**Kick-off: free-swimming intervention vehicle for subsea valve panels**

An offshore service contractor has ordered one vehicle, the only one we build this year. Its crews want to work on wellhead valves from a small vessel that has no tether winch. They need an intervention AUV: it runs on its own batteries, swims to the panel without an umbilical, holds its place there and works the valves with an arm. It is a premium product, and reliability at depth comes before price.

**What it must do**
- Work in sea water down to 3,000 m.
- Turn valves that need 67 N m, by handles made of 19 mm bar, with the hand lined up to each handle.
- Carry 25 kg in the hand at a reach of 1.4 m or more.
- Stay at the panel in a side current of 0.5 m/s. The panel follows ISO 13628-8. Below its valves is a horizontal docking bar, 51 mm in diameter and 2 m long.
- Dive for up to ten hours: two at the panel, two travelling along the seabed, the rest going down and up.
- Come away from the panel and surface by itself if power or control fails.

**What it must fit**
- Road transport and the deck space: 4.5 m long and 2.5 m wide at most, ready to dive.
- The vessel's crane: 3,500 kg in air. Allow for twice the weight when the deck heaves.
- Recharging overnight on deck, without opening anything sealed.

**How we build**
We are a small subsea workshop that machines, welds and assembles. One vehicle can't pay for metal moulds or dies. We also can't qualify new battery cells for depth, so we must buy a type that is already proven there.

## Design

## What 3,000 m and a small vessel ask for

Pressure at depth is 1,025 × 9.81 × 3,000 = 30 MPa. Anything hollow must resist it, flood, or be filled with oil at the sea's pressure.

A 0.5 m/s side current on about 4.0 × 1.64 m, with a drag coefficient of 1.2, pushes with ½ × 1,025 × 0.5² × 6.5 × 1.2 = 1.0 kN.

Going down 3,000 m in three hours means 0.28 m/s. Drag on the 4.0 × 2.2 m plan area is then about 350 N (coefficient 1).

## Four choices that set the layout

| Question | Chosen | Alternative | Why it loses |
|---|---|---|---|
| Staying at the panel | Two grabbers on the docking bar | Hovering | Takes 1.0 of at most 1.46 kN sway thrust throughout, and up to 2 × 2.2 kW × 2 h = 8.8 kWh |
| Energy | Lead-acid blocks in oil | The same blocks in dry tubes | A 125 × 270 mm block needs a 298 mm bore. At our housings' wall ratio, 11.4 m of tube weighs about 0.9 t |
| | | Lithium | Some 0.8 t lighter at 150 Wh/kg, but we can't qualify the cells |
| Float | Two hulls with a channel between | One hull | 1.2 t of foam in one lift, pierced for lift posts and heave thruster |
| Arm drive | Hydraulic cylinders; a rotary actuator and a piston motor for the two rolls | Geared motors | 1,220 N m from a 15 N m motor needs 81:1, and such a motor weighs 10.6 kg before its gearbox |

Foam sits on top and batteries in the floor, so pitch and roll need no thrusters. Five thrusters do the rest: two surge, which also steer, two sway and one heave. The channel is 388 mm wide. It opens to about 800 mm round the heave thruster and also holds the lift posts and antennas.

## Float and trim

Each core is 1,325 l of syntactic foam at 450 kg/m³. Together they lift 2 × 1,325 × 0.575 = 1,520 kg. The vehicle should float by about 32 kg, an estimate to be checked by weighing in water. That exceeds the 25 kg hand load, so the vehicle can bring it home.

Foam density scatters by 3%, or 36 kg. Ten of twenty places in the floor beams carry 6 kg lead weights. Each weighs 5.4 kg in the sea, which gives 54 kg of trim either way.

## Energy for ten hours

Twenty 12 V, 167 Ah blocks give 40 kWh at 240 V. Two more give 4 kWh at 24 V for the instruments.

- Heave: 3 h × 2.2 kW = 6.6 kWh
- Surge pair: 2 h × 4.4 kW = 8.8 kWh
- Pump: 2 h × 2.6 kW = 5.2 kWh

That is 20.6 kWh, or 27 kWh from the batteries at 75% efficiency. The remaining 13 kWh must cover cold cells, holding depth against the float, heave thrust on the way up, and manoeuvring. That sum has still to be done, with the cells' capacity in the cold.

The blocks stand in five oil-filled boxes. Charging gives off gas, so each lid slopes 2° up to a relief valve set at 0.35 bar. On a long box that pressure lifts the lid with 0.526 × 0.640 m × 35 kPa = 11.8 kN, shared by 22 M6 screws.

## What stays dry, and what doesn't

Converters and computers need air. Their two housings are 276 mm tubes with a 22 mm wall. Stress at the bore is 2 × 30.2 × 138² / (138² − 116²) = 206 MPa. That would leave 6061-T6 a factor of only 1.3 on yield; 7075-T6 gives about 2.4.

The thruster motors run in oil, 0.3 bar above the sea. Dry, their 10 mm aluminium wall would carry 273 MPa, about its yield, and the shaft seals would face the full 30 MPa. At the 30 N m peak the shaft's thinnest driven section, 16 mm at the O-ring groove, sees 37 MPa.

## Holding the bar

Each grabber is a 90 mm square tube that slides 600 mm in a guide. Its hooked fingers would close to 47 mm, so they grip the 51 mm bar before the piston bottoms. Both claws together span 1.74 + 0.07 = 1.81 m, which fits the bar's 2 m.

Side drag acts about 2.8 m from the bar. The grabbers are 1.74 m apart and answer with 1.0 × 2.8 / 1.74 = 1.6 kN each, against 8 kN rated. Half the drag, 1.5 m beyond the mouth bush, bends the slide to 500 × 1,500 / 42,500 = 18 MPa. Along the bar the claws hold by friction alone. Oil for the claw runs through the slide cylinder's rod, so no hose drags along the stroke.

## The arm, joint by joint

Six joints line the hand up with a handle, and a jaw grips it. Reach from the yaw axis is 120 + 600 + 300 + 180 + 150 + 250 = 1,600 mm. Needs are in air, with links estimated at 49 kg.

| Joint | Need, N m | Rated, N m |
|---|---|---|
| Shoulder yaw, 250 N side push | 400 | 850 |
| Shoulder pitch | 720 | 850 |
| Elbow | 350 | 530 |
| Forearm roll, wrist bent 60° | 110 | 200 |
| Wrist pitch | 125 | 280 |
| Wrist roll | 67 | 150 |

The cylinder ratings hold on the shortest lever of the travel. Stalled on its longest lever, a 17.6 kN cylinder makes 2,465 N m. With the load at full reach, the 55 mm kingpin, 120 mm further back, then carries 2,465 × 1.60 / 1.48 = 2,665 N m. That is 164 MPa, against annealed 316's yield of about 205. With the elbow bent and the load 0.60 m from the shoulder, it is 2,465 × 0.72 / 0.60 = 2,958 N m, or 182 MPa. The worst pose must be worked out before release; if it comes too near yield, the lift cylinder needs a lower pressure limit or the pin a stronger steel.

The pump gives 8.7 l/min at 140 bar. Both slides at 50 mm/s take 7.5. Eight proportional valves serve the joints and slides, and three poppet valves hold claws and jaw.

## Getting home without help

When current fails, two dump valves open, and springs open both claws and the jaw. For a failure of control, a safety board is wired to a computer's heartbeat, the dump valves and the release unit; that it cuts their current when the heartbeat stops must be tested. A release unit with its own battery and timer then drops a 52 kg steel plate. It fires only below 10 m, so nothing falls on deck. One dump valve could serve all three grips, but if it stuck without power, the vehicle would stay on the panel. The second one has a body of its own on the valve shelf and is piped in parallel, so either valve opens all three.

## Pieces for a single vehicle

| Family | Material | Process and what it asks |
|---|---|---|
| Frame | 6061-T6 | Sawn, laser-cut, bent, TIG-welded; hollow members must flood and drain |
| Hull skins | ASA, 5 mm | Formed in hollow moulds; split at the waist, with draft |
| Housings | 7075-T6 | Honed tube, ground seats; turned caps |
| Battery boxes | 5052-H32, 8 mm, rims 10 mm | Laser-cut, bent at 14 mm inside radius, welded |
| Thrusters | 6061-T6, 316, acetal, HDPE | Turned; saddles, bands and bearing caps laser-cut, the bands then bent |
| Valve blocks | 6061-T6 | Milled, cross-drilled |
| Grabbers | 6061-T6, 316, acetal, phosphor bronze | Sawn, laser-cut, milled, welded |
| Arm | 6061-T6, 316, phosphor bronze | Milled, laser-cut, turned, welded |

Foam cores, cells, motors, converters, cylinders, pump, valves, connectors and sensors are bought.

## Building and servicing it

The frame is welded first, shelves included, then takes pump, batteries, housings and grabbers. Thrusters are filled and bled on the bench. The arm is built outward from its base, and the hulls go on last, each on six M16 screws. Their 22 mm frame holes leave 3 mm of play all round.

Cables run along the frame to connectors at the housings' nose ends, and hoses have slack at the arm's joints. Battery boxes slide out aft with hulls and pump in place; the one ahead of the pump must first cross to the other lane.

## Verdict against the brief

| Target | Verdict |
|---|---|
| 3,000 m | To be tested; housings at 206 MPa |
| 67 N m, 19 mm handles | Torque met, 150 N m; grip to be tested on a mock panel |
| 25 kg at 1.4 m | Met by calculation at 1.6 m |
| 0.5 m/s on the 51 mm bar | To be tested; 1.0 kN drag along the bar, held by the claws' friction, with 1.46 kN of sway thrust in reserve to the right, and less to the left, where the propellers run backwards |
| Ten-hour dive | To be tested; descent needs about 670 of 730 N heave thrust, and a drag coefficient above 1.2 would call for a stronger thruster. Rising on the float alone takes 3 × √(350 / 314) = 3.2 h, so the heave thruster must help, and more with a load in the hand |
| Release and surfacing | **Missed** as drawn: the open lower fingers still slope up by about 19° in front of the bar, so a vehicle that floats without thrust may hang on them. They must open until they slope down steeply enough for the bar to slide off. A slope of 25° takes a turn of 70° instead of 26°, so 2 × 52 × tan 35° = 73 mm of stroke instead of 24. The longer cylinder and spring, and forks that bear the longer lever, have still to be worked out. The release must then be tested without thrust, ahead of the first dive to a panel |
| 4.5 × 2.5 m | Met: 3.98 × 2.20 m, grabbers retracted and claws shut |
| 3,500 kg | **Missed**: about 3,900 kg estimated |
| Lift at twice the weight | To be proof-loaded |
| Overnight charge, nothing opened | To be tested; 167 Ah / 25 A = 6.7 h at 240 V, and 167 Ah / 20 A = 8.4 h at 24 V, where the box's fuse sets the limit, plus the finishing charge |
| No metal moulds, proven cells | Met if the hull skins' moulds are made of wood or resin; not yet shown for the cells, which are bought as pressure-tolerant: their maker must give evidence that the type is proven at 3,000 m |
| Price | Not costed |

Cells and foam alone weigh 2.3 t, so trimming brackets won't recover the mass. The customer must confirm a stronger crane, or accept a lithium battery qualified by others. The stowed arm also relies on the controller: the shoulder must drop 40° before it yaws, to clear the hulls.

design.py (build123d, millimetres) builds the pieces and their assembly, and ends with product, the parts list, where each made piece names the folder of its shop programs. Part 1 of 5:

FILE: design.py
"""A twin-hulled intervention AUV for 3,000 m, with five thrusters, two docking grabbers and a seven-function arm.

x lies across, y runs from the hulls' noses to the docking end, and z up from the skids."""

import math
from bisect import bisect_left
from collections import defaultdict, namedtuple
from functools import cache, wraps
from itertools import accumulate, pairwise

from build123d import *


ALU, ALU_SHEET, STAINLESS, ACETAL = "aluminium 6061-T6", "aluminium 5052-H32", "stainless steel 316", "acetal (POM)"
ALU_STRONG, BRONZE = "aluminium 7075-T6", "phosphor bronze"
GREY, YELLOW, DARK_RED, OLIVE = "#8b8d89 paint", "#f4dc1e paint", "#5a1c17 paint", "#4b4a2f paint"
SILVER, BRIGHT, ANODISED_BLACK = "aluminium", "stainless steel", "#1b1c1f aluminium"
BLACK, WHITE = "black plastic", "white plastic"

SIDES = (1, -1)
RIGHT, LEFT, AFT, FORE, UP, DOWN = (1, 0, 0), (-1, 0, 0), (0, 1, 0), (0, -1, 0), (0, 0, 1), (0, 0, -1)
STANDING, HANGING = (Align.CENTER, Align.CENTER, Align.MIN), (Align.CENTER, Align.CENTER, Align.MAX)
PITCH = {3: 0.5, 4: 0.7, 5: 0.8, 6: 1, 8: 1.25, 10: 1.5, 12: 1.75, 16: 2}
CLEAR = {3: 3.4, 4: 4.5, 5: 5.5, 6: 6.6, 8: 9, 10: 11, 12: 13.5, 16: 17.5}
SUNK_HEAD = {5: 11.2, 8: 17.92, 10: 22.4}  # ISO 10642
PORT_STUD = 16  # the length of thread on a bulkhead fitting

# ---------------------------------------------------------------- features
PIECES = {}
_features = []  # the stock, turned outline, holes and threads of the pieces that are being built
Arc = namedtuple("Arc", "r z radius")  # a corner of a turned outline that is reached along a convex arc


def piece(name, entry):
    """Lists a piece in the product. Its solid keeps its features by name, for the piece's programs."""
    def register(make):
        @cache
        @wraps(make)
        def build():
            _features.append({"holes": [], "threads": [], "material": entry.get("material")})
            part = make()
            part.features = _features.pop()
            if part.features["threads"]:
                entry["threads"] = part.features["threads"]
            return part

        PIECES[name] = entry
        return build
    return register


def made(name, material, finish):
    return piece(name, {"folder": name.lower().replace(" ", "_"), "material": material, "finish": finish})


def bought(name, sold_as, grams=None, finish=BRIGHT, material=STAINLESS, **more):
    return piece(name, {"bought": sold_as, "finish": finish, "material": material, **({"grams": grams} if grams else {}), **more})


def mirrored(part):
    """A right-hand piece's twin."""
    _features[-1]["holes"] += [{**hole, **{key: (-hole[key][0], *hole[key][1:]) for key in ("at", "along")}} for hole in part.features["holes"]]
    return mirror(part, Plane.YZ)


def facing(at, z, x=None):
    return Plane(origin=at, x_dir=x, z_dir=z).location


def polar(radius, degrees):
    return radius * math.cos(math.radians(degrees)), radius * math.sin(math.radians(degrees))


def ring_of(radius, count, z=0, start=0):
    return [(*polar(radius, start + 360 * k / count), z) for k in range(count)]


def corners(x, y, z=0):
    return [(a * x, b * y, z) for a in SIDES for b in SIDES]


def rod(at, along, d, length, mode=Mode.ADD):
    with Locations(facing(at, along)):
        Cylinder(d / 2, length, align=STANDING, mode=mode)


def block(x0, x1, y0, y1, z0, z1, mode=Mode.ADD):
    with Locations((x0, y0, z0)):
        Box(x1 - x0, y1 - y0, z1 - z0, align=Align.MIN, mode=mode)


def drilled(points, along, d, depth, **how):
    """Holes from these points. how: flat (bottom), ream, countersink."""
    with Locations(*[facing(at, along) for at in points]):
        Cylinder(d / 2, depth, align=STANDING, mode=Mode.SUBTRACT)
        if sunk := how.get("countersink"):
            Cone(sunk / 2, d / 2, (sunk - d) / 2, align=STANDING, mode=Mode.SUBTRACT)
    _features[-1]["holes"] += [{"at": tuple(at), "along": tuple(along), "d": d, "depth": depth, **how} for at in points]


def tapped(points, along, size, depth, through=False, pitch=None, pilot=None):
    """Tapped holes, drawn at the major diameter; a blind one is drilled three pitches deeper, or to pilot."""
    pitch = pitch or PITCH[size]
    core, deep = round(size - pitch + 0.01, 1), pilot or depth + 3 * pitch * (not through)
    with Locations(*[facing(at, along) for at in points]):
        Cylinder(size / 2, depth, align=STANDING, mode=Mode.SUBTRACT)
        if deep > depth:
            Cylinder(core / 2, deep, align=STANDING, mode=Mode.SUBTRACT)
    for at in points:
        _features[-1]["holes"].append({"at": tuple(at), "along": tuple(along), "d": core, "depth": deep, "tap": size, "tap_depth": depth, "pitch": pitch, "through": through})
        thread(at, along, size, depth, pitch, male=False)


def thread(at, along, size, length, pitch=None, male=True):
    _features[-1]["threads"].append({"male": male, "d": size, "pitch": pitch or PITCH[size], "from": list(at), "to": list(Vector(at) + Vector(along) * length)})


def stud(size, length, pitch=None):
    """A bought part's thread, below z = 0."""
    Cylinder(size / 2, length, align=HANGING)
    thread((0, 0, 0), DOWN, size, length, pitch)


def turned(outline):
    """Revolves an outline of (radius, z) or (radius, z, chamfer) about z. It runs out along the lowest face and up the outside."""
    points = []
    for before, corner, after in zip(outline[-1:] + outline[:-1], outline, outline[1:] + outline[:1]):
        if len(corner) == 2 or isinstance(corner, Arc):
            points.append(Arc(*corner[:2], corner[2] if len(corner) > 2 else 0))
            continue
        for other in (before, after):
            at = Vector(corner[:2]) + (Vector(other[:2]) - Vector(corner[:2])).normalized() * corner[2]
            points.append(Arc(round(at.X, 3), round(at.Y, 3), 0))
    with BuildSketch(Plane.XZ) as half:
        with BuildLine():
            for a, b in pairwise(points + points[:1]):
                RadiusArc(a[:2], b[:2], -b.radius) if b.radius else Line(a[:2], b[:2])
        make_face()
    revolve(half.sketch, Axis.Z)
    _features[-1]["outline"] = points


def sleeve(bore, outside, length):
    turned([(bore / 2, 0), (outside / 2, 0), (outside / 2, length), (bore / 2, length)])


def stock(section, length):
    """A length of stock along z."""
    kind, wall = section["type"], section.get("wall")
    with BuildSketch() as cut:
        if kind in ("round", "tube"):
            Circle(section["d"] / 2)
            if wall:
                Circle(section["d"] / 2 - wall, mode=Mode.SUBTRACT)
        elif kind == "channel":
            Rectangle(section["w"], section["h"], align=(Align.CENTER, Align.MIN))
            with Locations((0, wall)):
                Rectangle(section["w"] - 2 * wall, section["h"], align=(Align.CENTER, Align.MIN), mode=Mode.SUBTRACT)
        else:
            for inset, mode in ((0, Mode.ADD), (wall, Mode.SUBTRACT))[:1 + (kind == "box")]:
                w, h, r = section["w"] - 2 * inset, section["h"] - 2 * inset, section.get("r", 0) - inset
                RectangleRounded(w, h, r, mode=mode) if r > 0 else Rectangle(w, h, mode=mode)
    extrude(cut.sketch, length)
    _features[-1].update(section=section, length=length)


def bent(section, start, heading, toward, moves):
    """Tube along straights (length) and bends (degrees, radius) in one plane."""
    at, ahead, normal, edges = Vector(start), Vector(heading), Vector(heading).cross(Vector(toward)), []
    for move in moves:
        if isinstance(move, tuple):
            about = Axis(at + normal.cross(ahead) * move[1], normal)
            arc = [about.position + (at - about.position).rotate(Axis((0, 0, 0), normal), move[0] * k) for k in (0, 0.5, 1)]
            edges.append(Edge.make_three_point_arc(*arc))
            at, ahead = arc[-1], ahead.rotate(Axis((0, 0, 0), normal), move[0])
        else:
            edges.append(Edge.make_line(at, at := at + ahead * move))
    with BuildSketch(Plane(origin=start, z_dir=heading)) as cut:
        Circle(section["d"] / 2)
        Circle(section["d"] / 2 - section["wall"], mode=Mode.SUBTRACT)
    sweep(cut.sketch, Wire(edges))
    _features[-1].update(section=section, start=start, heading=heading, toward=toward, moves=moves)


def rounded(points):
    """In a sketch: a polygon of (x, y) or (x, y, corner radius)."""
    with BuildSketch() as shape:
        Polygon(*[p[:2] for p in points], align=None)
        for x, y, *radius in points:
            if radius:
                fillet(shape.vertices().sort_by_distance((x, y, 0))[0], radius[0])
    add(shape.sketch)


def profile(points, thickness):
    with BuildSketch() as outline:
        rounded(points)
    extrude(outline.sketch, thickness / 2, both=True)


# ---------------------------------------------------------------- placing and joining
PLACES, BODIES, JOINS = defaultdict(list), {"frame": []}, []
JOINTS, LOOPS, DRIVES, STOPS, TOOLS = [], [], [], [], []
WORLD = Location()


def put(name, at=WORLD, body="frame"):
    PLACES[name].append(at)
    BODIES.setdefault(body, []).append(copy := f"{name}-{len(PLACES[name])}")
    return copy


def spot(frame, at):
    return [round(v, 3) for v in (frame * Pos(at)).position]


def way(frame, along):
    return [round(v, 6) for v in (frame * Pos(along)).position - frame.position]


def join(kind, copy, *others):
    JOINS.extend([copy, other, kind] for other in others)


def step(copies, side=None, travel=100, frame=WORLD):
    """A step of the order: these copies come from that side of frame."""
    return {"put": [copies] if isinstance(copies, str) else list(copies), **({"from": way(frame, side), "travel": travel} if side else {})}


def group(name, steps, side, travel, frame=WORLD):
    return [{"group": name, "steps": steps}, step(f"@{name}", side, travel, frame)]


def group_by(name, steps, path):
    """A group that comes in by several straight moves, listed from its place outward."""
    return [{"group": name, "steps": steps}, {"put": [f"@{name}"], "path": [list(move) for move in path]}]


def screws(size, points, along, frame=WORLD, body="frame", kind="Cap screw", travel=0):
    """Puts screws with their heads at these points, and gives their step. Those without a lock nut are set in locking compound."""
    back = tuple(-Vector(along))
    copies = [put(f"{kind} {size}", frame * facing(at, back), body) for at in points]
    return step(copies, back, travel or float(size.partition("x")[2]) + 2, frame)


def nuts(size, points, along, frame=WORLD, body="frame", travel=0):
    return step([put(f"Lock nut M{size}", frame * facing(at, along), body) for at in points], along, travel or 1.5 * size + 2, frame)


def hinge(name, on, frame, at, axis, limits=None, moves=None, **more):
    JOINTS.append({"name": name, "type": "hinge", "on": on, "moves": moves or name, "at": spot(frame, at), "axis": way(frame, axis), **({"range": list(limits)} if limits else {}), **more})


def slide(name, on, frame, at, axis, limits, between, moves=None):
    """A cylinder's stroke, which ends where its piston meets the barrel's ends."""
    JOINTS.append({"name": name, "type": "slide", "on": on, "moves": moves or name, "at": spot(frame, at), "axis": way(frame, axis), "range": [round(v, 2) for v in limits]})
    STOPS.extend({"joint": name, "at": round(end, 2), "between": between} for end in limits if between)


def drive(joint, by, rated, peak, speed, brake=True):
    """brake: the counterbalance valves, or the poppet valve, that lock a hydraulic actuator. Their reliefs let shut-in oil go at 160 bar over the sea: on the way up, in the sun or under an outside load."""
    DRIVES.append({"joint": joint, "by": by, "rated": rated, "peak": peak, "speed": speed, "brake": brake})


# ---------------------------------------------------------------- standard parts
CAP_HEAD = {3: (5.5, 2.5), 4: (7, 3), 5: (8.5, 4), 6: (10, 5), 8: (13, 6), 10: (16, 8), 12: (18, 10), 16: (24, 14)}  # diameter, key
LOCK_NUT = {6: (10, 5.2, 7), 8: (13, 6.8, 9.2), 12: (18, 10.8, 14.4), 16: (24, 14.8, 19.6)}  # across flats, hexagon, overall


def socket(z, key, depth):
    with BuildSketch(Plane.XY.offset(z)) as recess:
        RegularPolygon(key / 2, 6, major_radius=False)
    extrude(recess.sketch, -depth, mode=Mode.SUBTRACT)


def cap_screw(size, length):
    head, key = CAP_HEAD[size]
    with BuildPart() as screw:
        turned([(0, -length), (size / 2, -length, size / 10), (size / 2, 0), (head / 2, 0), (head / 2, size, size / 10), (0, size)])
        socket(size, key, 0.55 * size)
    return screw.part


def sunk_screw(size, length):
    head = SUNK_HEAD[size] / 2
    with BuildPart() as screw:
        turned([(0, -length), (size / 2, -length, size / 10), (size / 2, size / 2 - head), (head, 0), (0, 0)])
        socket(0, round(0.6 * size), 0.4 * size)
    return screw.part


def set_screw(size, length):
    with BuildPart() as screw:
        turned([(0, -length), (size / 2, -length, size / 10), (size / 2, 0), (0, 0)])
        socket(0, size / 2, size / 2)
    return screw.part


def lock_nut(size):
    flats, height, overall = LOCK_NUT[size]
    with BuildPart() as nut:
        hexagon(flats, height)
        Cylinder(0.47 * flats, overall, align=STANDING)
        Cylinder(size / 2, overall, align=STANDING, mode=Mode.SUBTRACT)
    return nut.part


def hexagon(flats, height):
    with BuildSketch() as section:
        RegularPolygon(flats / 2, 6, major_radius=False)
    extrude(section.sketch, height)


def fine_nut(size, pitch, flats, height):
    with BuildPart() as nut:
        hexagon(flats, height)
        Hole(size / 2)
        thread((0, 0, 0), UP, size, height, pitch, male=False)
    return nut.part


def ring(bore, outside, length):
    with BuildPart() as part:
        sleeve(bore, outside, length)
    return part.part


def o_ring(bore, cord):
    with BuildPart() as part:
        Torus((bore + cord) / 2, cord / 2)
    return part.part


def dowel(d, length):
    with BuildPart() as pin:
        turned([(0, 0), (d / 2, 0, d / 10), (d / 2, length, d / 10), (0, length)])
    return pin.part


def fastener(name):
    """A screw, nut or pin in A4 stainless steel, by its name in the product."""
    kind, _, size = name.rpartition(" ")
    standard, shape = {"Cap screw": ("ISO4762", cap_screw), "Countersunk screw": ("ISO10642", sunk_screw), "Set screw": ("ISO4026", set_screw), "Lock nut": ("ISO7040", lock_nut),
                       "Dowel pin": ("ISO2338", dowel), "Clevis pin": ("grooved clevis pin, diameter x grip", clevis_pin)}[kind]
    return bought(name, f"{standard} {size}")(lambda: shape(*map(int, size.lstrip("M").split("x"))))()


def fasteners(name):
    shape = fastener(name)
    return [at * shape for at in PLACES[name]]


# ---------------------------------------------------------------- frame: TIG-welded aluminium, every tube free-flooding
RAIL, RAIL_X, LOW_Z, TOP_Z, FRAME_L = 70, 725, 50, 515, 2640
FLOOR_Z, DECK_Z = LOW_Z + RAIL / 2, TOP_Z + RAIL / 2  # tops of the low and the top rails
RAIL_IN, RAIL_OUT = RAIL_X - RAIL / 2, RAIL_X + RAIL / 2
POST_L = TOP_Z - LOW_Z - RAIL
RAIL_TUBE = {"type": "box", "w": RAIL, "h": RAIL, "wall": 5, "r": 3}
SQUARE_TUBE = {"type": "box", "w": 60, "h": 60, "wall": 4, "r": 3}
CROSS_TUBE = {"type": "box", "w": 60, "h": 50, "wall": 4, "r": 3}
POST_TUBE = {"type": "box", "w": 40, "h": 40, "wall": 4, "r": 3}
CHANNEL = {"type": "channel", "w": 80, "h": 60, "wall": 6}
ARM_CHANNEL, LIFT_CHANNEL = {**CHANNEL, "h": RAIL, "wall": 8}, {**CHANNEL, "w": 60}
LIFT_POST, LIFT_TOP = {"type": "rect", "w": 80, "h": 60}, 1610
ROUND_TUBE, STRUT_TUBE = {"type": "tube", "d": 50, "wall": 4}, {"type": "tube", "d": 40, "wall": 3}
HOOP_TUBE = {"type": "tube", "d": 30, "wall": 3}
FLOOD_D, FLOOD_END, RAIL_CAP_T = 8, 13, 4  # an upright drains at its foot and vents at its head, just clear of the welds
HULL_BOLT_HOLE, HULL_WASHER_T = 22, 6  # drilled after welding, with 3 mm of play all round for the hulls' inserts
SKID_T, SKID_SCREWS = 15, [105 + 500 * k for k in range(6)]
CROSS_Y, SHELF_Z = (290, 980, 1620, 2180), 530
BOX_Y, BOX_X, BOX_BOLT = (460, 1240, 2020), 395, (230, 370)  # battery boxes and their feet
FLOOR_PITCH, RUNNER_X = 780, 160
FLOOR_Y = [BOX_Y[0] + FLOOR_PITCH * (k - 0.5) for k in range(4)]
# each floor beam takes five lead weights between its legs, from below; they are added, taken off or moved until the vehicle floats level by some 30 kg
TRIM, TRIM_BOLT, TRIM_X = (200, 60, 45), 70, (-500, -290, 0, 290, 500)
TRIM_FITTED = {0: (0, 2, 4), 1: (0, 4), 2: (0, 4), 3: (0, 2, 4)}  # beam: places, for the masses as drawn
# side, place along the floor, blocks: four boxes of five in series give 240 V, the small one 24 V
LONG_BOX, SHORT_BOX = 5, 2
BOXES = [(1, 0, LONG_BOX), (-1, 0, LONG_BOX), (-1, 1, SHORT_BOX), (1, 2, LONG_BOX), (-1, 2, LONG_BOX)]
ARM_BEAM_Y, ARM_BOLT_X = (2400, 2635), (-90, 90, 480)
LAMP_X, LAMP_Z, GEAR_BOLT, LEAD_HOLE = 400, 505, 52, 24
SADDLE_POST_Y, GRABBER_POST_Y, SADDLE_X = (430, 1050), (1800, 2450), RAIL_OUT - 10
HOUSING_X, HOUSING_Z, HOUSING_BOLT = 908, 310, 165
INSERT_X, INSERT_Z = (420, 600), 885  # where the hulls are bolted down
STRINGER_X, STRINGER_Z = 715, INSERT_Z - 30
BEARER_Y = (400, 980, 1620, 2180)
UPPER_POST_L = STRINGER_Z - 30 - DECK_Z
BRACE_T, GUSSET_T, NOSE_TIE_X = 8, 6, 230
HOOP_Y, HOOP_X, HOOP_TOP, HOOP_R = [20 + 650 * k for k in range(5)], 1071, 525, 185
GUARD_Z, LEDGE_X = 290, 858
STRUT_FOOT, STRUT_ANGLE = 190, 21
LOOP_Z, LOOP_REACH, LOOP_R = 190, 330, 130
LOOP_X = STRUT_FOOT + (LOOP_Z - LOW_Z) * math.tan(math.radians(STRUT_ANGLE))
COPE_BACK = 12  # a coped tube is sawn so far short of the axis that it meets
LOG_Y, LOG_PLATE_T, LOG_BOLT_R = -165, 8, 92
LOG_PLATE_Z, LOOP_POST_AT = LOW_Z + HOOP_TUBE["d"] / 2, [(side * 100, -LOOP_REACH) for side in SIDES]
STAY_T, STAY_Z, STAY_H, STAY_BOLTS = 25, 135, 130, (30, 95)
STAY_L = 175


def flooded_tube(section, length, upright=True):
    """A level tube has one hole, through its top and bottom."""
    with BuildPart() as tube:
        stock(section, length)
        half = section.get("h", section.get("d")) / 2
        drilled([(0, half, z) for z in ((FLOOD_END, length - FLOOD_END) if upright else (length / 2,))], FORE, FLOOD_D, 2 * half)
    return tube.part


def plain_stock(section, length):
    with BuildPart() as bar:
        stock(section, length)
    return bar.part


@made("Low rail", ALU, GREY)
def make_low_rail():
    with BuildPart() as rail:
        stock(RAIL_TUBE, FRAME_L + RAIL)
        tapped([(0, RAIL / 2, z) for z in SKID_SCREWS], FORE, 5, RAIL_TUBE["wall"], through=True)
    return rail.part


@made("Top rail", ALU, GREY)
def make_top_rail():
    return plain_stock(RAIL_TUBE, FRAME_L + RAIL)


@made("Rail cap", ALU, GREY)
def make_rail_cap():  # the rail vents and drains through its two holes
    with BuildPart() as cap:
        with BuildSketch():
            RectangleRounded(RAIL - RAIL_CAP_T, RAIL - RAIL_CAP_T, RAIL_TUBE["r"])
            with Locations(*[(0, side * (RAIL / 2 - RAIL_TUBE["wall"] - FLOOD_D / 2)) for side in SIDES]):
                Circle(FLOOD_D / 2, mode=Mode.SUBTRACT)
        extrude(amount=RAIL_CAP_T)
    return cap.part


@made("Skid", "HDPE", BLACK)
def make_skid():
    with BuildPart() as skid:
        stock({"type": "rect", "w": RAIL, "h": SKID_T}, FRAME_L + RAIL)
        drilled([(0, SKID_T / 2, z) for z in SKID_SCREWS], FORE, CLEAR[5], SKID_T, countersink=SUNK_HEAD[5])
    return skid.part


@made("Frame post", ALU, GREY)
def make_frame_post():
    return flooded_tube(RAIL_TUBE, POST_L)


@made("Saddle post", ALU, GREY)
def make_saddle_post():
    return flooded_tube(POST_TUBE, POST_L)


@made("End tube", ALU, GREY)
def make_end_tube():
    return flooded_tube(ROUND_TUBE, 2 * RAIL_IN, upright=False)


def channel(length, holes, section=CHANNEL, taps=()):
    """Holes: (along, across, diameter), from the middle of its back. taps: places of M6 along it."""
    with BuildPart() as beam:
        stock(section, length)
        for d in {d for *_, d in holes}:
            drilled([(across, 0, length / 2 + along) for along, across, size in holes if size == d], AFT, d, section["wall"])
        if taps:
            tapped([(0, 0, length / 2 + along) for along in taps], AFT, 6, section["wall"], through=True)
    return beam.part


@made("Floor beam", ALU, GREY)
def make_floor_beam():
    feet = [side * BOX_X + k * BOX_BOLT[0] for side in SIDES for k in SIDES] + [0]
    return channel(2 * RAIL_IN, [(x, k * (FLOOR_PITCH / 2 - BOX_BOLT[1]), CLEAR[8]) for x in feet for k in SIDES], taps=[x + side * TRIM_BOLT for x in TRIM_X for side in SIDES])


@made("Floor runner", ALU, GREY)
def make_floor_runner():  # the battery boxes slide out aft on these
    return flooded_tube(POST_TUBE, FLOOR_PITCH - CHANNEL["w"], upright=False)


@made("Arm beam", ALU, GREY)
def make_arm_beam():
    leg, level = -ARM_CHANNEL["w"] / 2, DECK_Z - LAMP_Z
    with BuildPart() as beam:
        stock(ARM_CHANNEL, 2 * RAIL_IN)
        drilled([(0, 0, RAIL_IN + x) for x in ARM_BOLT_X], AFT, CLEAR[16], ARM_CHANNEL["wall"])
        for side in SIDES:
            lamp = RAIL_IN + side * LAMP_X
            drilled([(leg, level, lamp)], RIGHT, LEAD_HOLE, ARM_CHANNEL["w"])
            tapped([(leg, level, lamp + k * GEAR_BOLT) for k in SIDES], RIGHT, 6, ARM_CHANNEL["wall"], through=True)
    return beam.part


@made("Hull bearer", ALU, GREY)
def make_hull_bearer():
    return channel(2 * STRINGER_X - 60, [(side * x, 0, HULL_BOLT_HOLE) for x in INSERT_X for side in SIDES])


@made("Short bearer", ALU, GREY)
def make_short_bearer():  # from a lift post to the stringer
    start, end = LIFT_POST["w"] / 2, STRINGER_X - 30
    return channel(end - start, [(x - (start + end) / 2, 0, HULL_BOLT_HOLE) for x in INSERT_X], LIFT_CHANNEL)


@made("Cross tube", ALU, GREY)
def make_cross_tube():
    with BuildPart() as tube:
        stock(CROSS_TUBE, 2 * RAIL_IN)
        drilled([(0, CROSS_TUBE["h"] / 2, 100)], FORE, FLOOD_D, CROSS_TUBE["h"])
    return tube.part


@made("Stringer", ALU, GREY)
def make_stringer():
    return plain_stock(SQUARE_TUBE, BEARER_Y[-1] - BEARER_Y[0] + CHANNEL["w"] + 20)


@made("Round post", ALU, GREY)
def make_round_post():
    return flooded_tube(ROUND_TUBE, UPPER_POST_L)


@made("Square post", ALU, GREY)
def make_square_post():
    return flooded_tube(SQUARE_TUBE, UPPER_POST_L)


@made("King post", ALU, GREY)
def make_king_post():
    return flooded_tube({**SQUARE_TUBE, "h": CHANNEL["w"]}, INSERT_Z - CHANNEL["h"] - SHELF_Z)


@made("Lift brace", ALU, GREY)
def make_lift_brace():  # a pair, flush with the tubes' walls, ties each lift post to each top rail: 22 kN a g in 960 mm2
    post, far, top = LIFT_POST["w"] / 2, STRINGER_X - 30, INSERT_Z - LIFT_CHANNEL["h"]
    with BuildPart() as brace:
        profile([(post, top), (post, 720), (130, 760, 80), (500, 585, 40), (480, 545), (480, SHELF_Z), (far, SHELF_Z), (far, 640), (595, 607, 80), (135, top)], BRACE_T)
    return brace.part


def gusset(along, up):
    with BuildPart() as plate:
        profile([(0, 0), (along, 0), (along, 8), (8, up), (0, up)], GUSSET_T)
    return plate.part


@made("Corner gusset", ALU, GREY)
def make_corner_gusset():
    return gusset(150, 100)


@made("Post gusset", ALU, GREY)
def make_post_gusset():
    return gusset(40, 80)


@made("Ledge stay", ALU, GREY)
def make_ledge_stay():
    return plain_stock({"type": "rect", "w": 50, "h": 10}, LEDGE_X - 30 - RAIL_OUT)


@made("Nose plate", ALU, GREY)
def make_nose_plate():
    with BuildPart() as plate:
        with BuildSketch():
            Rectangle(2 * NOSE_TIE_X - POST_TUBE["w"], 160, align=(Align.CENTER, Align.MAX))
        extrude(amount=-GUSSET_T)
    return plate.part


def cope(centre, along, d):
    """Notches a tube's end for the tube of diameter d that it meets."""
    drilled([Vector(centre) - Vector(along) * 40], along, d, 80, flat=True)


STRUT_L = (TOP_Z - LOW_Z) / math.cos(math.radians(STRUT_ANGLE))


@made("Nose strut", ALU, GREY)
def make_nose_strut():
    across, rise = polar(1, STRUT_ANGLE)
    with BuildPart() as strut:
        stock(STRUT_TUBE, STRUT_L - 2 * COPE_BACK)
        for z in (-COPE_BACK, STRUT_L - COPE_BACK):
            cope((0, 0, z), (across, 0, rise), ROUND_TUBE["d"])
        drilled([(0, 20, z - COPE_BACK) for z in (ROUND_TUBE["d"] / 2 + FLOOD_END, STRUT_L - ROUND_TUBE["d"] / 2 - FLOOD_END)], FORE, FLOOD_D, 40)
    return strut.part


@made("Nose tie", ALU, GREY)
def make_nose_tie():
    length = CROSS_Y[0] - CROSS_TUBE["w"] / 2 - COPE_BACK
    with BuildPart() as tie:
        stock(POST_TUBE, length)
        cope((0, SHELF_Z - POST_TUBE["h"] / 2 - TOP_Z, -COPE_BACK), RIGHT, ROUND_TUBE["d"])
        drilled([(0, POST_TUBE["h"] / 2, length / 2)], FORE, FLOOD_D, POST_TUBE["h"])
    return tie.part


def guard_loop(tube, lean):
    with BuildPart() as loop:
        leg, front = LOOP_REACH - LOOP_R - COPE_BACK, 2 * (LOOP_X - LOOP_R)
        bent(HOOP_TUBE, (LOOP_X, -COPE_BACK, 0), FORE, LEFT, [leg, (90, LOOP_R), front, (90, LOOP_R), leg])
        for side in SIDES:
            rise, across = polar(1, lean)
            cope((side * LOOP_X, 0, 0), (side * across, 0, rise), tube["d"])
        drilled([(0, -LOOP_REACH, -HOOP_TUBE["d"] / 2)], UP, FLOOD_D, HOOP_TUBE["d"])
    return loop.part


@made("Upper loop", ALU, GREY)
def make_upper_loop():
    return guard_loop(STRUT_TUBE, STRUT_ANGLE)


@made("Lower loop", ALU, GREY)
def make_lower_loop():
    return guard_loop(ROUND_TUBE, 90)


@made("Loop post", ALU, GREY)
def make_loop_post():
    height = LOOP_Z - LOG_PLATE_Z - LOG_PLATE_T
    with BuildPart() as post:
        stock({"type": "round", "d": 20}, height - 10)
        cope((0, 0, height), RIGHT, HOOP_TUBE["d"])
    return post.part


@made("Log plate", ALU, GREY)
def make_log_plate():
    edge, front = LOOP_X + 10, -LOOP_REACH - 12
    with BuildPart() as plate:
        with BuildSketch():
            rounded([(-edge, -40, 5), (-edge, front, LOOP_R + 10), (edge, front, LOOP_R + 10), (edge, -40, 5)])
            with Locations((0, LOG_Y)):
                Circle(76, mode=Mode.SUBTRACT)
            with Locations((0, -LOOP_REACH)):
                Circle(FLOOD_D / 2, mode=Mode.SUBTRACT)  # the lower loop's vent
        extrude(amount=LOG_PLATE_T)
        tapped([(x, LOG_Y + y, z) for x, y, z in ring_of(LOG_BOLT_R, 4, LOG_PLATE_T, 45)], DOWN, 6, LOG_PLATE_T, through=True)
    return plate.part


@made("Side hoop", ALU, GREY)
def make_side_hoop():
    leg, side = HOOP_X - HOOP_R - RAIL_OUT, HOOP_TOP - LOW_Z - 2 * HOOP_R
    with BuildPart() as hoop:
        bent(HOOP_TUBE, (RAIL_OUT, 0, HOOP_TOP), RIGHT, DOWN, [leg, (90, HOOP_R), side, (90, HOOP_R), leg])
        drilled([(RAIL_OUT + leg / 2, 0, LOW_Z - 15)], UP, FLOOD_D, 10)
        drilled([(RAIL_OUT + 2 * FLOOD_END, 0, HOOP_TOP + 15)], DOWN, FLOOD_D, 10)
    return hoop.part


GUARD_L = HOOP_Y[-1] - HOOP_Y[0] + HOOP_TUBE["d"]


@made("Guard rail", ALU, GREY)
def make_guard_rail():
    return plain_stock({"type": "rect", "w": 14, "h": 40, "r": 5}, GUARD_L)


@made("Ledge rail", ALU, GREY)
def make_ledge_rail():
    return plain_stock({"type": "rect", "w": 60, "h": 10}, GUARD_L)


@made("Grabber stay", ALU, GREY)
def make_grabber_stay():
    with BuildPart() as stay:
        stock({"type": "rect", "w": STAY_H, "h": STAY_T}, STAY_L)
        tapped([(z - STAY_H / 2, 0, STAY_L) for z in STAY_BOLTS], DOWN, 12, 26)
    return stay.part


def weld_on(steps, name, at, side, travel, *others):
    copy = put(name, at)
    join("weld", copy, *others)
    steps.append(step(copy, side if steps else None, travel))
    return copy


def along_y(x, y, z):
    """Stock lies along y, its width across and its top side down."""
    return facing((x, y, z), AFT, RIGHT)


def along_x(half, y, z):
    """Stock lies across the vehicle, its width along y and a channel's legs down."""
    return facing((-half, y, z), RIGHT, FORE)


def housing_mount(side):
    return facing((side * HOUSING_X, 0, HOUSING_Z), AFT, (side, 0, 0))


def build_frame():
    """The weldment. Gives its steps, and the members that more is welded to."""
    steps, low, top, stringer, posts = [], {}, {}, {}, defaultdict(list)
    low[1] = weld_on(steps, "Low rail", along_y(RAIL_X, -RAIL / 2, LOW_Z), UP, 100)
    floor = [weld_on(steps, "Floor beam", along_x(RAIL_IN, y, FLOOR_Z), UP, 100, low[1]) for y in FLOOR_Y]
    ends = [weld_on(steps, "End tube", along_x(RAIL_IN, y, LOW_Z), UP, 100, low[1]) for y in (0, FRAME_L)]
    low[-1] = weld_on(steps, "Low rail", along_y(-RAIL_X, -RAIL / 2, LOW_Z), LEFT, 100, *floor, *ends)
    struts = []
    for side in SIDES:
        turn = Rot(0, 0, 90 - 90 * side)
        for y in (0, *GRABBER_POST_Y, FRAME_L):
            posts[side].append(weld_on(steps, "Frame post", Pos(side * RAIL_X, y, FLOOR_Z), UP, 100, low[side]))
            if y in GRABBER_POST_Y:
                weld_on(steps, "Grabber stay", facing((side * RAIL_OUT, y, STAY_Z + STAY_H / 2), (side, 0, 0), UP), (side, 0, 0), 100, posts[side][-1])
        for y in (*SADDLE_POST_Y, STOP_Y):
            posts[side].append(weld_on(steps, "Saddle post", Pos(side * (SADDLE_X - POST_TUBE["w"] / 2), y, FLOOR_Z), UP, 100, low[side]))
            weld_on(steps, "Housing stop" if y == STOP_Y else "Housing saddle", housing_mount(side) * Pos(0, 0, y), (side, 0, 0), 100, posts[side][-1])
        heel = turn * Pos(STRUT_FOOT, 0, LOW_Z) * Rot(0, STRUT_ANGLE, 0)
        struts.append(weld_on(steps, "Nose strut", heel * Pos(0, 0, COPE_BACK), UP, 100, ends[0]))
    nose = weld_on(steps, "End tube", along_x(RAIL_IN, 0, TOP_Z), UP, 100, *struts)
    for side in SIDES:
        top[side] = weld_on(steps, "Top rail", along_y(side * RAIL_X, -RAIL / 2, TOP_Z), UP, 100, nose, *posts[side])
    ties = [weld_on(steps, "Nose tie", along_y(side * NOSE_TIE_X, COPE_BACK, SHELF_Z - POST_TUBE["h"] / 2), AFT, 100, nose) for side in SIDES]
    cross = [weld_on(steps, "Cross tube", along_x(RAIL_IN, y, SHELF_Z - CROSS_TUBE["h"] / 2), UP, 100, *top.values()) for y in CROSS_Y]
    join("weld", cross[0], *ties)
    beams = [weld_on(steps, "Arm beam", along_x(RAIL_IN, y, DECK_Z), UP, 100, *top.values()) for y in ARM_BEAM_Y]
    weld_sensor_plate(steps, ends[1], beams[1])
    face = CROSS_Y[0] - CROSS_TUBE["w"] / 2
    weld_on(steps, "Nose plate", Pos(0, face, SHELF_Z), UP, 100, cross[0], *ties)
    lower = weld_on(steps, "Lower loop", Pos(0, 0, LOW_Z), FORE, 100, ends[0])
    plate = weld_on(steps, "Log plate", Pos(0, 0, LOG_PLATE_Z), FORE, 400, lower)
    guard = []
    upper = weld_on(guard, "Upper loop", Pos(0, 0, LOOP_Z), None, 0, *struts)
    for x, y in LOOP_POST_AT:
        weld_on(guard, "Loop post", Pos(x, y, LOG_PLATE_Z + LOG_PLATE_T), DOWN, 30, plate, upper)
    steps += group("log guard", guard, FORE, 400)
    lifts = [weld_on(steps, "Lift post", Pos(0, y, SHELF_Z), UP, 100, tube) for y, tube in zip(CROSS_Y[1:3], cross[1:3])]
    for side in SIDES:
        turn, out = Rot(0, 0, 90 - 90 * side), (side, 0, 0)
        for rail, z in ((low[side], LOW_Z), (top[side], TOP_Z)):
            for y, end in ((-RAIL / 2, FORE), (FRAME_L + RAIL / 2, AFT)):
                weld_on(steps, "Rail cap", facing((side * RAIL_X, y, z), end, RIGHT), end, 20, rail)
        weld_on(steps, "Corner gusset", facing((side * RAIL_IN, face, SHELF_Z - 2 * GUSSET_T), (0, 0, side), (-side, 0, 0)), UP, 100, top[side], cross[0])
        hoops = [weld_on(steps, "Side hoop", Pos(0, y, 0) * turn, out, 400, low[side], top[side]) for y in HOOP_Y]
        weld_on(steps, "Guard rail", along_y(side * (HOOP_X + 22), HOOP_Y[0] - 15, GUARD_Z), out, 100, *hoops)
        ledge = weld_on(steps, "Ledge rail", along_y(side * LEDGE_X, HOOP_Y[0] - 15, HOOP_TOP + 20), UP, 100, *hoops)
        weld_on(steps, "Ledge stay", facing((side * RAIL_OUT, BEARER_Y[0], HOOP_TOP + 20), out, AFT), UP, 100, top[side], ledge)
        names = {BEARER_Y[0]: "Round post", BEARER_Y[1]: "Square post", BEARER_Y[2]: "Square post", SURGE_Y - POST_S: "Square post", BEARER_Y[3]: "Round post"}
        posts[side] = [weld_on(steps, name, Pos(side * (STRINGER_X + 5 * (name == "Round post")), y, DECK_Z) * Rot(0, 0, 90), UP, 100, top[side]) for y, name in names.items()]
        for k in SIDES:
            toe = facing((side * (STRINGER_X + 5), BEARER_Y[0] + k * ROUND_TUBE["d"] / 2, DECK_Z), (k, 0, 0), (0, k, 0))
            weld_on(steps, "Post gusset", toe, (0, k, 0), 50, top[side], posts[side][0])
        stringer[side] = weld_on(steps, "Stringer", along_y(side * STRINGER_X, BEARER_Y[0] - 50, STRINGER_Z), UP, 100, *posts[side])
        for y, lift, tube, post in zip(BEARER_Y[1:3], lifts, cross[1:3], posts[side][1:3]):
            half = Pos(0, y, 0) * turn
            bearer = weld_on(steps, "Short bearer", half * facing((LIFT_POST["w"] / 2, 0, INSERT_Z), RIGHT, FORE), UP, 100, lift, stringer[side])
            for k in SIDES:
                weld_on(steps, "Lift brace", half * facing((0, k * (LIFT_POST["h"] - BRACE_T) / 2, 0), FORE, RIGHT), (0, k * side, 0), 100, lift, bearer, tube, post)
    bearers = [weld_on(steps, "Hull bearer", along_x(STRINGER_X - 30, y, INSERT_Z), UP, 100, *stringer.values()) for y in BEARER_Y[::3]]
    return steps, {"floor": floor, "cross": cross, "bearers": bearers, "lift posts": lifts, "stringer": stringer, "thruster post": {side: posts[side][3] for side in SIDES}}


def weld_runners(steps, floor):
    for side, place, _ in BOXES:
        for k in SIDES:
            runner = along_y(side * BOX_X + k * RUNNER_X, FLOOR_Y[place] + CHANNEL["w"] / 2, FLOOR_Z - POST_TUBE["h"] / 2)
            weld_on(steps, "Floor runner", runner, DOWN, 100, *floor[place:place + 2])


def fit_skids(steps):
    for side in SIDES:
        at = along_y(side * RAIL_X, -RAIL / 2, SKID_T / 2)
        steps += [step(put("Skid", at), DOWN, 50), screws("M5x20", [(0, SKID_T / 2, z) for z in SKID_SCREWS], FORE, at, kind="Countersunk screw")]


# ---------------------------------------------------------------- thrusters: z runs from the propeller to the nose, x away from the mounting plate
POD_R, POD_BORE, SEAT_R, SPIGOT_R, SPIGOT_L = 85, 150, 75.5, 75.45, 28
MOUTH_R, MOUTH_L, LEAD_IN, POD_RING_S = 77, 13.5, 4, 21  # an O-ring passes the screw holes untouched, and meets its seat on a 20 degree cone
POD_TUBE_L, MOTOR_S, MID_FLANGE = 180, 125, 10
MID_S = MOTOR_S + POD_TUBE_L
TANK_S = MID_S + MID_FLANGE
CONE_S = TANK_S + POD_TUBE_L
POD_SCREW, POD_SCREW_ANGLES, GLAND_S = 9, (30, 150, 270), 140
OIL_PORTS = [(1, POD_TUBE_L - GLAND_S), (-1, GLAND_S)]  # side and place: they fill and bleed the motor's tube, and flood and drain the compensator's
CONE_R, CONE_L, CONE_TIP_R, NOSE_HOLLOW, VENT_D = 90, 220, 48, 70, 16
NECK_S, NECK_R, STRUT_S, DUCT_IN, DUCT_OUT = 68, 48, 84, 125, 138
HUB_S, HUB_L, PROPELLER_R, BLADE_PITCH = 25, 40, 123, 200  # 15 N m and 730 N at 1,400 rpm
THRUST_S, THRUST_W, STACK_S, STACK_L, TAIL_S, TAIL_W = 100, 15, 175, 80, 283, 14
WINDING_R, SEAL_W, SLEEVE_RING_S, SLEEVE_RING_W = 68, 7, 86, 3.4
SEAL_SEAT = 2 + 2 * SEAL_W
KEY_S, KEY_L, KEY_W, KEY_FLOOR, BEARING_CAP_R = 32, 28, 6, 6.5, 34
ROTOR_KEY_S, ROTOR_KEY_L, ROTOR_KEY_W, ROTOR_KEY_FLOOR, CIRCLIP_T = 190, 50, 8, 11, 1.5
BAND_S, BAND_W, BAND_T, BAND_BEND, BAND_FOOT, POD_BOLT = (235, 405), 25, 3, 3, 32, 105
POD_LINER_T, POD_SEAT_R, SADDLE_RING, SADDLE_LEG = 3, POD_R + 2.5, 8, 16
BAND_DROP = BAND_T + BAND_BEND + 2  # from the axis to the underside of a band's feet
POST_S, PLATE_S, PLATE_T, POD_STANDOFF, SADDLE_T = 270, sum(BAND_S) / 2, 10, 136, 20
POD_BACK = POD_STANDOFF + PLATE_T
SURGE_X, SURGE_Y, SURGE_Z, HEAVE_Z = STRINGER_X + 30 + POD_BACK, 1612, 735, 1450
SWAY_X, SWAY_Z, SWAY_OUT = -360, 700, CHANNEL["w"] / 2 + POD_BACK
# the frame of each thruster, and the turn of its motor that points the gland to its cable
THRUSTERS = {
    "right surge": (facing((SURGE_X, SURGE_Y, SURGE_Z), FORE, RIGHT), 180),
    "left surge": (facing((-SURGE_X, SURGE_Y, SURGE_Z), FORE, LEFT), 0),
    "nose sway": (facing((SWAY_X, BEARER_Y[0] - SWAY_OUT, SWAY_Z), RIGHT, FORE), 180),
    "tail sway": (facing((SWAY_X, BEARER_Y[3] + SWAY_OUT, SWAY_Z), RIGHT, AFT), 0),
    "heave": (facing((0, BEARER_Y[2] - 30 - POD_BACK, HEAVE_Z), DOWN, FORE), 180),
}


def spigot(shoulder, towards, sealed=True):
    """A stepped spigot's outline from its shoulder to its end, with the groove of a 3 mm O-ring."""
    pilot, groove = MOUTH_R - 0.1, [(SPIGOT_R, POD_RING_S - 2), (73, POD_RING_S - 2), (73, POD_RING_S + 2), (SPIGOT_R, POD_RING_S + 2)]
    return [(r, shoulder + towards * s, *edge) for r, s, *edge in ((pilot, 0), (pilot, MOUTH_L, 0.5), (SPIGOT_R, MOUTH_L), *groove * sealed, (SPIGOT_R, SPIGOT_L, 1))]


def radial(radius, s, angles):
    """Points round the axis, each with the way inward."""
    return [((*polar(radius, a), s), (*polar(-1, a), 0)) for a in angles]


def spigot_holes(s):
    for at, inward in radial(MOUTH_R, s, POD_SCREW_ANGLES):
        tapped([at], inward, 5, 14)


@made("Pod tube", ALU, ANODISED_BLACK)
def make_pod_tube():
    mouth = [(POD_BORE / 2, SPIGOT_L + 1), (SEAT_R, SPIGOT_L + 1), (SEAT_R, MOUTH_L + LEAD_IN), (MOUTH_R, MOUTH_L), (MOUTH_R, 0, 0.5), (POD_R, 0, 0.5)]
    with BuildPart() as tube:
        turned([*mouth, *[(r, POD_TUBE_L - s, *edge) for r, s, *edge in mouth[::-1]]])
        for s in (POD_SCREW, POD_TUBE_L - POD_SCREW):
            for at, inward in radial(POD_R, s, POD_SCREW_ANGLES):
                drilled([at], inward, CLEAR[5], 11, countersink=SUNK_HEAD[5])
        drilled([(0, POD_R, GLAND_S)], FORE, 24, 1, flat=True)
        tapped([(0, POD_R - 1, GLAND_S)], FORE, 16, 10, through=True, pitch=1.5)
        for side, s in OIL_PORTS:
            drilled([(0, side * POD_R, s)], (0, -side, 0), 18, 1, flat=True)
            tapped([(0, side * (POD_R - 1), s)], (0, -side, 0), 10, 10, through=True, pitch=1)
    return tube.part


@made("Drive bell", ALU, ANODISED_BLACK)
def make_drive_bell():
    face, seal = THRUST_S + 2 * THRUST_W, NECK_S + SEAL_SEAT
    with BuildPart() as bell:
        turned([(23.5, NECK_S, 0.5), (NECK_R, NECK_S, 3), (NECK_R, 96), (POD_R, MOTOR_S - 5), (POD_R, MOTOR_S), *spigot(MOTOR_S, 1),
                (55, MOTOR_S + SPIGOT_L), (55, face), (26, face, 0.5), (26, THRUST_S), (22.5, THRUST_S), (22.5, seal), (23.5, seal)])
        spigot_holes(MOTOR_S + POD_SCREW)
        tapped(ring_of(BEARING_CAP_R, 3, face), DOWN, 5, 12)
        for at, inward in radial(NECK_R, STRUT_S, (45, 135, 225, 315)):
            tapped([at], inward, 8, 13)
    return bell.part


@made("Middle bell", ALU, ANODISED_BLACK)
def make_middle_bell():
    low, floor = MID_S - SPIGOT_L, TAIL_S + TAIL_W + 1
    with BuildPart() as bell:
        turned([(23.5, low, 0.5), *spigot(MID_S, -1)[::-1], (POD_R, MID_S), (POD_R, TANK_S), *spigot(TANK_S, 1), (55, TANK_S + SPIGOT_L), (55, TANK_S), (0, TANK_S), (0, floor), (23.5, floor)])
        spigot_holes(MID_S - POD_SCREW)
        spigot_holes(TANK_S + POD_SCREW)
        tapped([(0, 0, TANK_S)], DOWN, 12, TANK_S - floor, through=True)
    return bell.part


@made("Pod nose", "HDPE", "#f1dc3a plastic")
def make_pod_nose():
    low, start, centre = CONE_S - SPIGOT_L, CONE_S + 25, CONE_S + CONE_L - CONE_TIP_R
    flank = (CONE_R ** 2 + (centre - start) ** 2 - CONE_TIP_R ** 2) / (2 * (CONE_R - CONE_TIP_R))
    blend = Vector(0, centre) + Vector(flank - CONE_R, centre - start).normalized() * CONE_TIP_R
    tip = centre + math.sqrt(CONE_TIP_R ** 2 - (VENT_D / 2) ** 2)
    with BuildPart() as nose:
        turned([(55, low), *spigot(CONE_S, -1, sealed=False)[::-1], (CONE_R, CONE_S, 3), (CONE_R, start), Arc(blend.X, blend.Y, flank),
                Arc(VENT_D / 2, tip, CONE_TIP_R), (0, tip), (0, low + NOSE_HOLLOW), (55, low + NOSE_HOLLOW)])
        drilled([(0, 0, tip)], DOWN, VENT_D, tip - low - NOSE_HOLLOW)
        spigot_holes(CONE_S - POD_SCREW)
    return nose.part


@made("Propeller shaft", STAINLESS, BRIGHT)
def make_propeller_shaft():
    collar, end = THRUST_S + 2 * THRUST_W, TAIL_S + TAIL_W
    groove = [(r, SLEEVE_RING_S + k * SLEEVE_RING_W / 2) for r, k in ((9.985, -1), (8, -1), (8, 1), (9.985, 1))]
    clip = [(r, STACK_S + STACK_L + s) for r, s in ((14.99, 0), (14.3, 0), (14.3, CIRCLIP_T + 0.1), (14.99, CIRCLIP_T + 0.1))]
    with BuildPart() as shaft:
        turned([(0, 0), (8, 0, 1.5), (8, 22), (6.5, 22), (6.5, 27), (9.985, 27, 0.5), *groove, (9.985, THRUST_S + 1), (12.505, THRUST_S + 1, 0.5), (12.505, collar), (16.5, collar), (16.5, STACK_S),
                (14.99, STACK_S), *clip, (14.99, STACK_S + STACK_L + 6, 1), (13, STACK_S + STACK_L + 6), (13, TAIL_S), (10.005, TAIL_S), (10.005, end, 0.5), (0, end)])
        thread((0, 0, 0), UP, 16, 22)
        for start, length, width, floor in ((KEY_S, KEY_L, KEY_W, KEY_FLOOR), (ROTOR_KEY_S, ROTOR_KEY_L, ROTOR_KEY_W, ROTOR_KEY_FLOOR)):
            with BuildSketch(Plane.YZ.offset(floor)):
                with Locations((0, start + length / 2)):
                    SlotOverall(length, width, rotation=90)
            extrude(amount=5, mode=Mode.SUBTRACT)
    return shaft.part


@made("Bearing cap", STAINLESS, BRIGHT)
def make_bearing_cap():
    with BuildPart() as cap:
        with BuildSketch():
            Circle(43)
            Circle(22.5, mode=Mode.SUBTRACT)
            with PolarLocations(BEARING_CAP_R, 3):
                Circle(CLEAR[5] / 2, mode=Mode.SUBTRACT)
        extrude(amount=4)
    return cap.part


@made("Duct", ACETAL, BLACK)
def make_duct():
    with BuildPart() as duct:
        turned([(127, -10), (131, -10), (DUCT_OUT, 65), (DUCT_OUT, 100), Arc(134, 115, 30), (131, 115), Arc(DUCT_IN, 95, 36), (DUCT_IN, 10)])
        for at, inward in radial(DUCT_OUT, STRUT_S, (45, 135, 225, 315)):
            drilled([at], inward, CLEAR[8], 14, countersink=SUNK_HEAD[8])
    return duct.part


@made("Duct strut", STAINLESS, BRIGHT)
def make_duct_strut():
    return plain_stock({"type": "tube", "d": 14, "wall": 2.5}, round(math.sqrt(DUCT_IN ** 2 - 7 ** 2) - NECK_R, 2))


def band(radius, bolt):
    """Half a hoop with two feet, about z."""
    r = BAND_BEND + BAND_T
    with BuildPart() as strap:
        with BuildSketch():
            Circle(radius + BAND_T)
            Circle(radius, mode=Mode.SUBTRACT)
            Rectangle(2 * radius, 2 * radius, align=Align.MIN, mode=Mode.INTERSECT)
            rounded([(0, radius), (0, radius + BAND_T), (BAND_T - BAND_DROP, radius + BAND_T, BAND_BEND), (BAND_T - BAND_DROP, radius + BAND_FOOT), (-BAND_DROP, radius + BAND_FOOT), (-BAND_DROP, radius, r)])
            mirror(about=Plane.XZ)
        extrude(amount=BAND_W / 2, both=True)
        with Locations(*[facing((0, side * bolt, 0), LEFT) for side in SIDES]):
            Cylinder(CLEAR[8] / 2, BAND_DROP, align=STANDING, mode=Mode.SUBTRACT)
    return strap.part


@made("Pod band", STAINLESS, BRIGHT)
def make_pod_band():
    return band(POD_SEAT_R, POD_BOLT)

@made("Pod saddle", ALU, GREY)
def make_pod_saddle():  # a thin cradle on two legs, open to the duct's flow; it stops 1 mm short of the band's feet, so that the screws draw the band tight
    top, inner, outer = -BAND_DROP - 1, POD_BOLT - SADDLE_LEG / 2, POD_BOLT + SADDLE_LEG / 2
    with BuildPart() as seat:
        with BuildSketch() as outline:
            Circle(POD_SEAT_R + SADDLE_RING)
            for side in SIDES:
                rounded([(top, 0), (top, side * outer), (-POD_STANDOFF, side * outer), (-POD_STANDOFF, side * inner), (top - 25, side * inner, 4), (top - 25, 0)][::side])
            Circle(POD_SEAT_R, mode=Mode.SUBTRACT)
            split(bisect_by=Plane.YZ.offset(top), keep=Keep.BOTTOM)
        extrude(outline.sketch, SADDLE_T / 2, both=True)
        tapped([(top, side * POD_BOLT, 0) for side in SIDES], LEFT, 8, 20)
    return seat.part


@bought("Pod liner", "self-adhesive ribbed EPDM clamp liner 25 x 3", 45, "black rubber", "rubber EPDM")
def make_pod_liner():  # it parts the stainless band from the tube
    return ring(2 * POD_R, 2 * (POD_R + POD_LINER_T), BAND_W)


@made("Thruster plate", ALU, GREY)
def make_thruster_plate():
    with BuildPart() as plate:
        with BuildSketch():
            RectangleRounded(220, 250, 15)
        extrude(amount=PLATE_T)
    return plate.part


MOTOR = "frameless oil-filled induction motor, 4 poles, 150 V three-phase 2.2 kW, 15 N m"


@bought("Stator", MOTOR, 7400, "copper", "electrical steel M400-50A")
def make_stator():
    low, high = STACK_S, STACK_S + STACK_L
    with BuildPart() as stator:
        turned([(48, low - 20, 4), (WINDING_R, low - 20, 4), (WINDING_R, low), (74.95, low), (74.95, high), (WINDING_R, high), (WINDING_R, high + 20, 4), (48, high + 20, 4), (48, high), (45, high), (45, low), (48, low)])
    return stator.part


@bought("Rotor", MOTOR, 3200, "steel", "electrical steel M400-50A")
def make_rotor():
    with BuildPart() as rotor:
        sleeve(30, 89.2, STACK_L)
        block(0, 18.3, -ROTOR_KEY_W / 2 - 0.02, ROTOR_KEY_W / 2 + 0.02, 0, STACK_L, Mode.SUBTRACT)
    return rotor.part


THRUST_BEARING = "angular contact ball bearing 7205, 25 x 52 x 15"


@bought("Thrust inner ring", THRUST_BEARING, 45, "steel", "bearing steel 100Cr6")
def make_thrust_inner_ring():
    return ring(25, 33.6, THRUST_W)


@bought("Thrust outer ring", THRUST_BEARING, 85, "steel", "bearing steel 100Cr6")
def make_thrust_outer_ring():
    return ring(33.7, 52, THRUST_W)


@bought("Tail inner ring", "BEARING 6204", None, "steel", "bearing steel 100Cr6")
def make_tail_inner_ring():
    return ring(20, 28.6, TAIL_W)


@bought("Tail outer ring", "BEARING 6204", None, "steel", "bearing steel 100Cr6")
def make_tail_outer_ring():
    return ring(28.7, 47, TAIL_W)


@bought("Wear sleeve", "ceramic-coated shaft sleeve 20 x 30 x 35", 105)
def make_wear_sleeve():
    return ring(20, 30, THRUST_S - HUB_S - HUB_L)


@bought("Shaft seal", "radial lip seal 30 x 47 x 7 NBR, with a stainless spring", 15, "black rubber", "rubber NBR")
def make_shaft_seal():  # two stand back to back with grease between them, one lip to the oil and one to the sea
    with BuildPart() as seal:
        turned([(16, 0), (23.55, 0), (23.55, SEAL_W), (21.5, SEAL_W), (21.5, 2), (17.5, 2), (17, 6), (14.8, 6), (14.8, 5)])
    return seal.part


@bought("Pod O-ring", "ORING 146x3", None, "black rubber", "rubber NBR")
def make_pod_o_ring():
    return o_ring(146, 3)


@bought("Sleeve O-ring", "ORING 16x2.5", None, "black rubber", "rubber NBR")
def make_sleeve_o_ring():
    return o_ring(16, 2.5)


@bought("Fill plug", "hexagon plug M10 x 1 with bonded seal", 12)
def make_fill_plug():
    return nipple(10, 1, 14, 6, screwed=9)


@bought("Fill valve", "self-sealing oil filling valve M10 x 1 with bonded seal and screw cap", 22)
def make_fill_valve():
    return nipple(10, 1, 14, 16, screwed=9)


@bought("Pod compensator", "spring-loaded rolling-diaphragm oil compensator 0.3 l, 0.3 bar, M12 nipple with bonded seal, with its oil", 1100, BLACK, ACETAL)
def make_pod_compensator():  # the motor's 0.9 l swing by 0.07 l; the propeller raises 0.15 bar at most on the seals
    length = 135
    with BuildPart() as compensator:
        hexagon(19, length + 10)  # for the spanner
        turned([(0, 0), (12, 0), (12, 10), (48, 10, 3), (48, length, 3), (0, length)])
        stud(12, 12)
    return compensator.part


@bought("Pod anode", "zinc plug anode 36 x 20 on a hexagon, M16 x 1.5", 170, "zinc steel", "zinc")
def make_pod_anode():  # the screws in their bare threads bond the tubes and bells to it
    with BuildPart() as anode:
        hexagon(19, 8)
        turned([(0, 8), (18, 8), (18, 28, 3), (0, 28)])
        stud(16, 9, 1.5)
    return anode.part


@bought("Propeller", "four-bladed Kaplan propeller 246 mm, bore 20 with keyway", 900, BLACK, "PA6-GF30")
def make_propeller():
    with BuildPart() as propeller:
        for angle in (45, 135, 225, 315):
            for r, chord, thick in ((22, 40, 10), (70, 84, 6), (PROPELLER_R, 112, 3)):
                with BuildSketch(Plane(origin=(*polar(r, angle), HUB_L / 2), x_dir=(*polar(1, angle + 90), 0), z_dir=(*polar(1, angle), 0))):
                    SlotOverall(chord, thick, rotation=math.degrees(math.atan(BLADE_PITCH / (2 * math.pi * r))))
            loft(ruled=True)
        Cylinder(PROPELLER_R, HUB_L, align=STANDING, mode=Mode.INTERSECT)
        Cylinder(30, HUB_L, align=STANDING)
        Cylinder(10, HUB_L, align=STANDING, mode=Mode.SUBTRACT)
        block(0, 12.8, -3.02, 3.02, 0, HUB_L, Mode.SUBTRACT)
    return propeller.part


def parallel_key(width, height, length):
    with BuildPart() as key:
        with BuildSketch(Plane.YZ):
            SlotOverall(length, width, rotation=90)
        extrude(amount=height)
    return key.part


@bought("Propeller key", "parallel key DIN 6885 A 6 x 6 x 28", 7)
def make_propeller_key():
    return parallel_key(KEY_W, 6, KEY_L)


@bought("Rotor key", "parallel key DIN 6885 A 8 x 7 x 50", 21)
def make_rotor_key():
    return parallel_key(ROTOR_KEY_W, 7, ROTOR_KEY_L)


@bought("Rotor circlip", "circlip for a 30 mm shaft, DIN 471, 1.5 thick", 3, "steel", "spring steel")
def make_rotor_circlip():
    with BuildPart() as clip:
        sleeve(28.6, 36, CIRCLIP_T)
        block(0, 20, -1.5, 1.5, 0, CIRCLIP_T, Mode.SUBTRACT)
    return clip.part


@bought("Washer M16", "ISO7089 M16")
def make_washer_m16():
    return ring(17, 30, 3)


@bought("Penetrator", "moulded subsea cable penetrator M16 x 1.5, 600 V 20 A", 60)
def make_penetrator():
    with BuildPart() as penetrator:
        hexagon(19, 6)
        turned([(0, 6), (9, 6), (9, 14), (7, 22), (0, 22)])
        stud(16, 9, 1.5)
    return penetrator.part


def band_on(steps, name, frame, places, bolt, side, travel, way_out=None):
    """Screws bands to their saddles, and gives them. way_out: the screws' path, where they can't come straight."""
    bands = [put(name, frame * Pos(0, 0, s)) for s in places]
    tighten = screws("M8x20", [(BAND_T - BAND_DROP, k * bolt, s) for s in places for k in SIDES], LEFT, frame)
    steps += [step(bands, side, travel, frame), {"put": tighten["put"], "path": way_out} if way_out else tighten]
    return bands
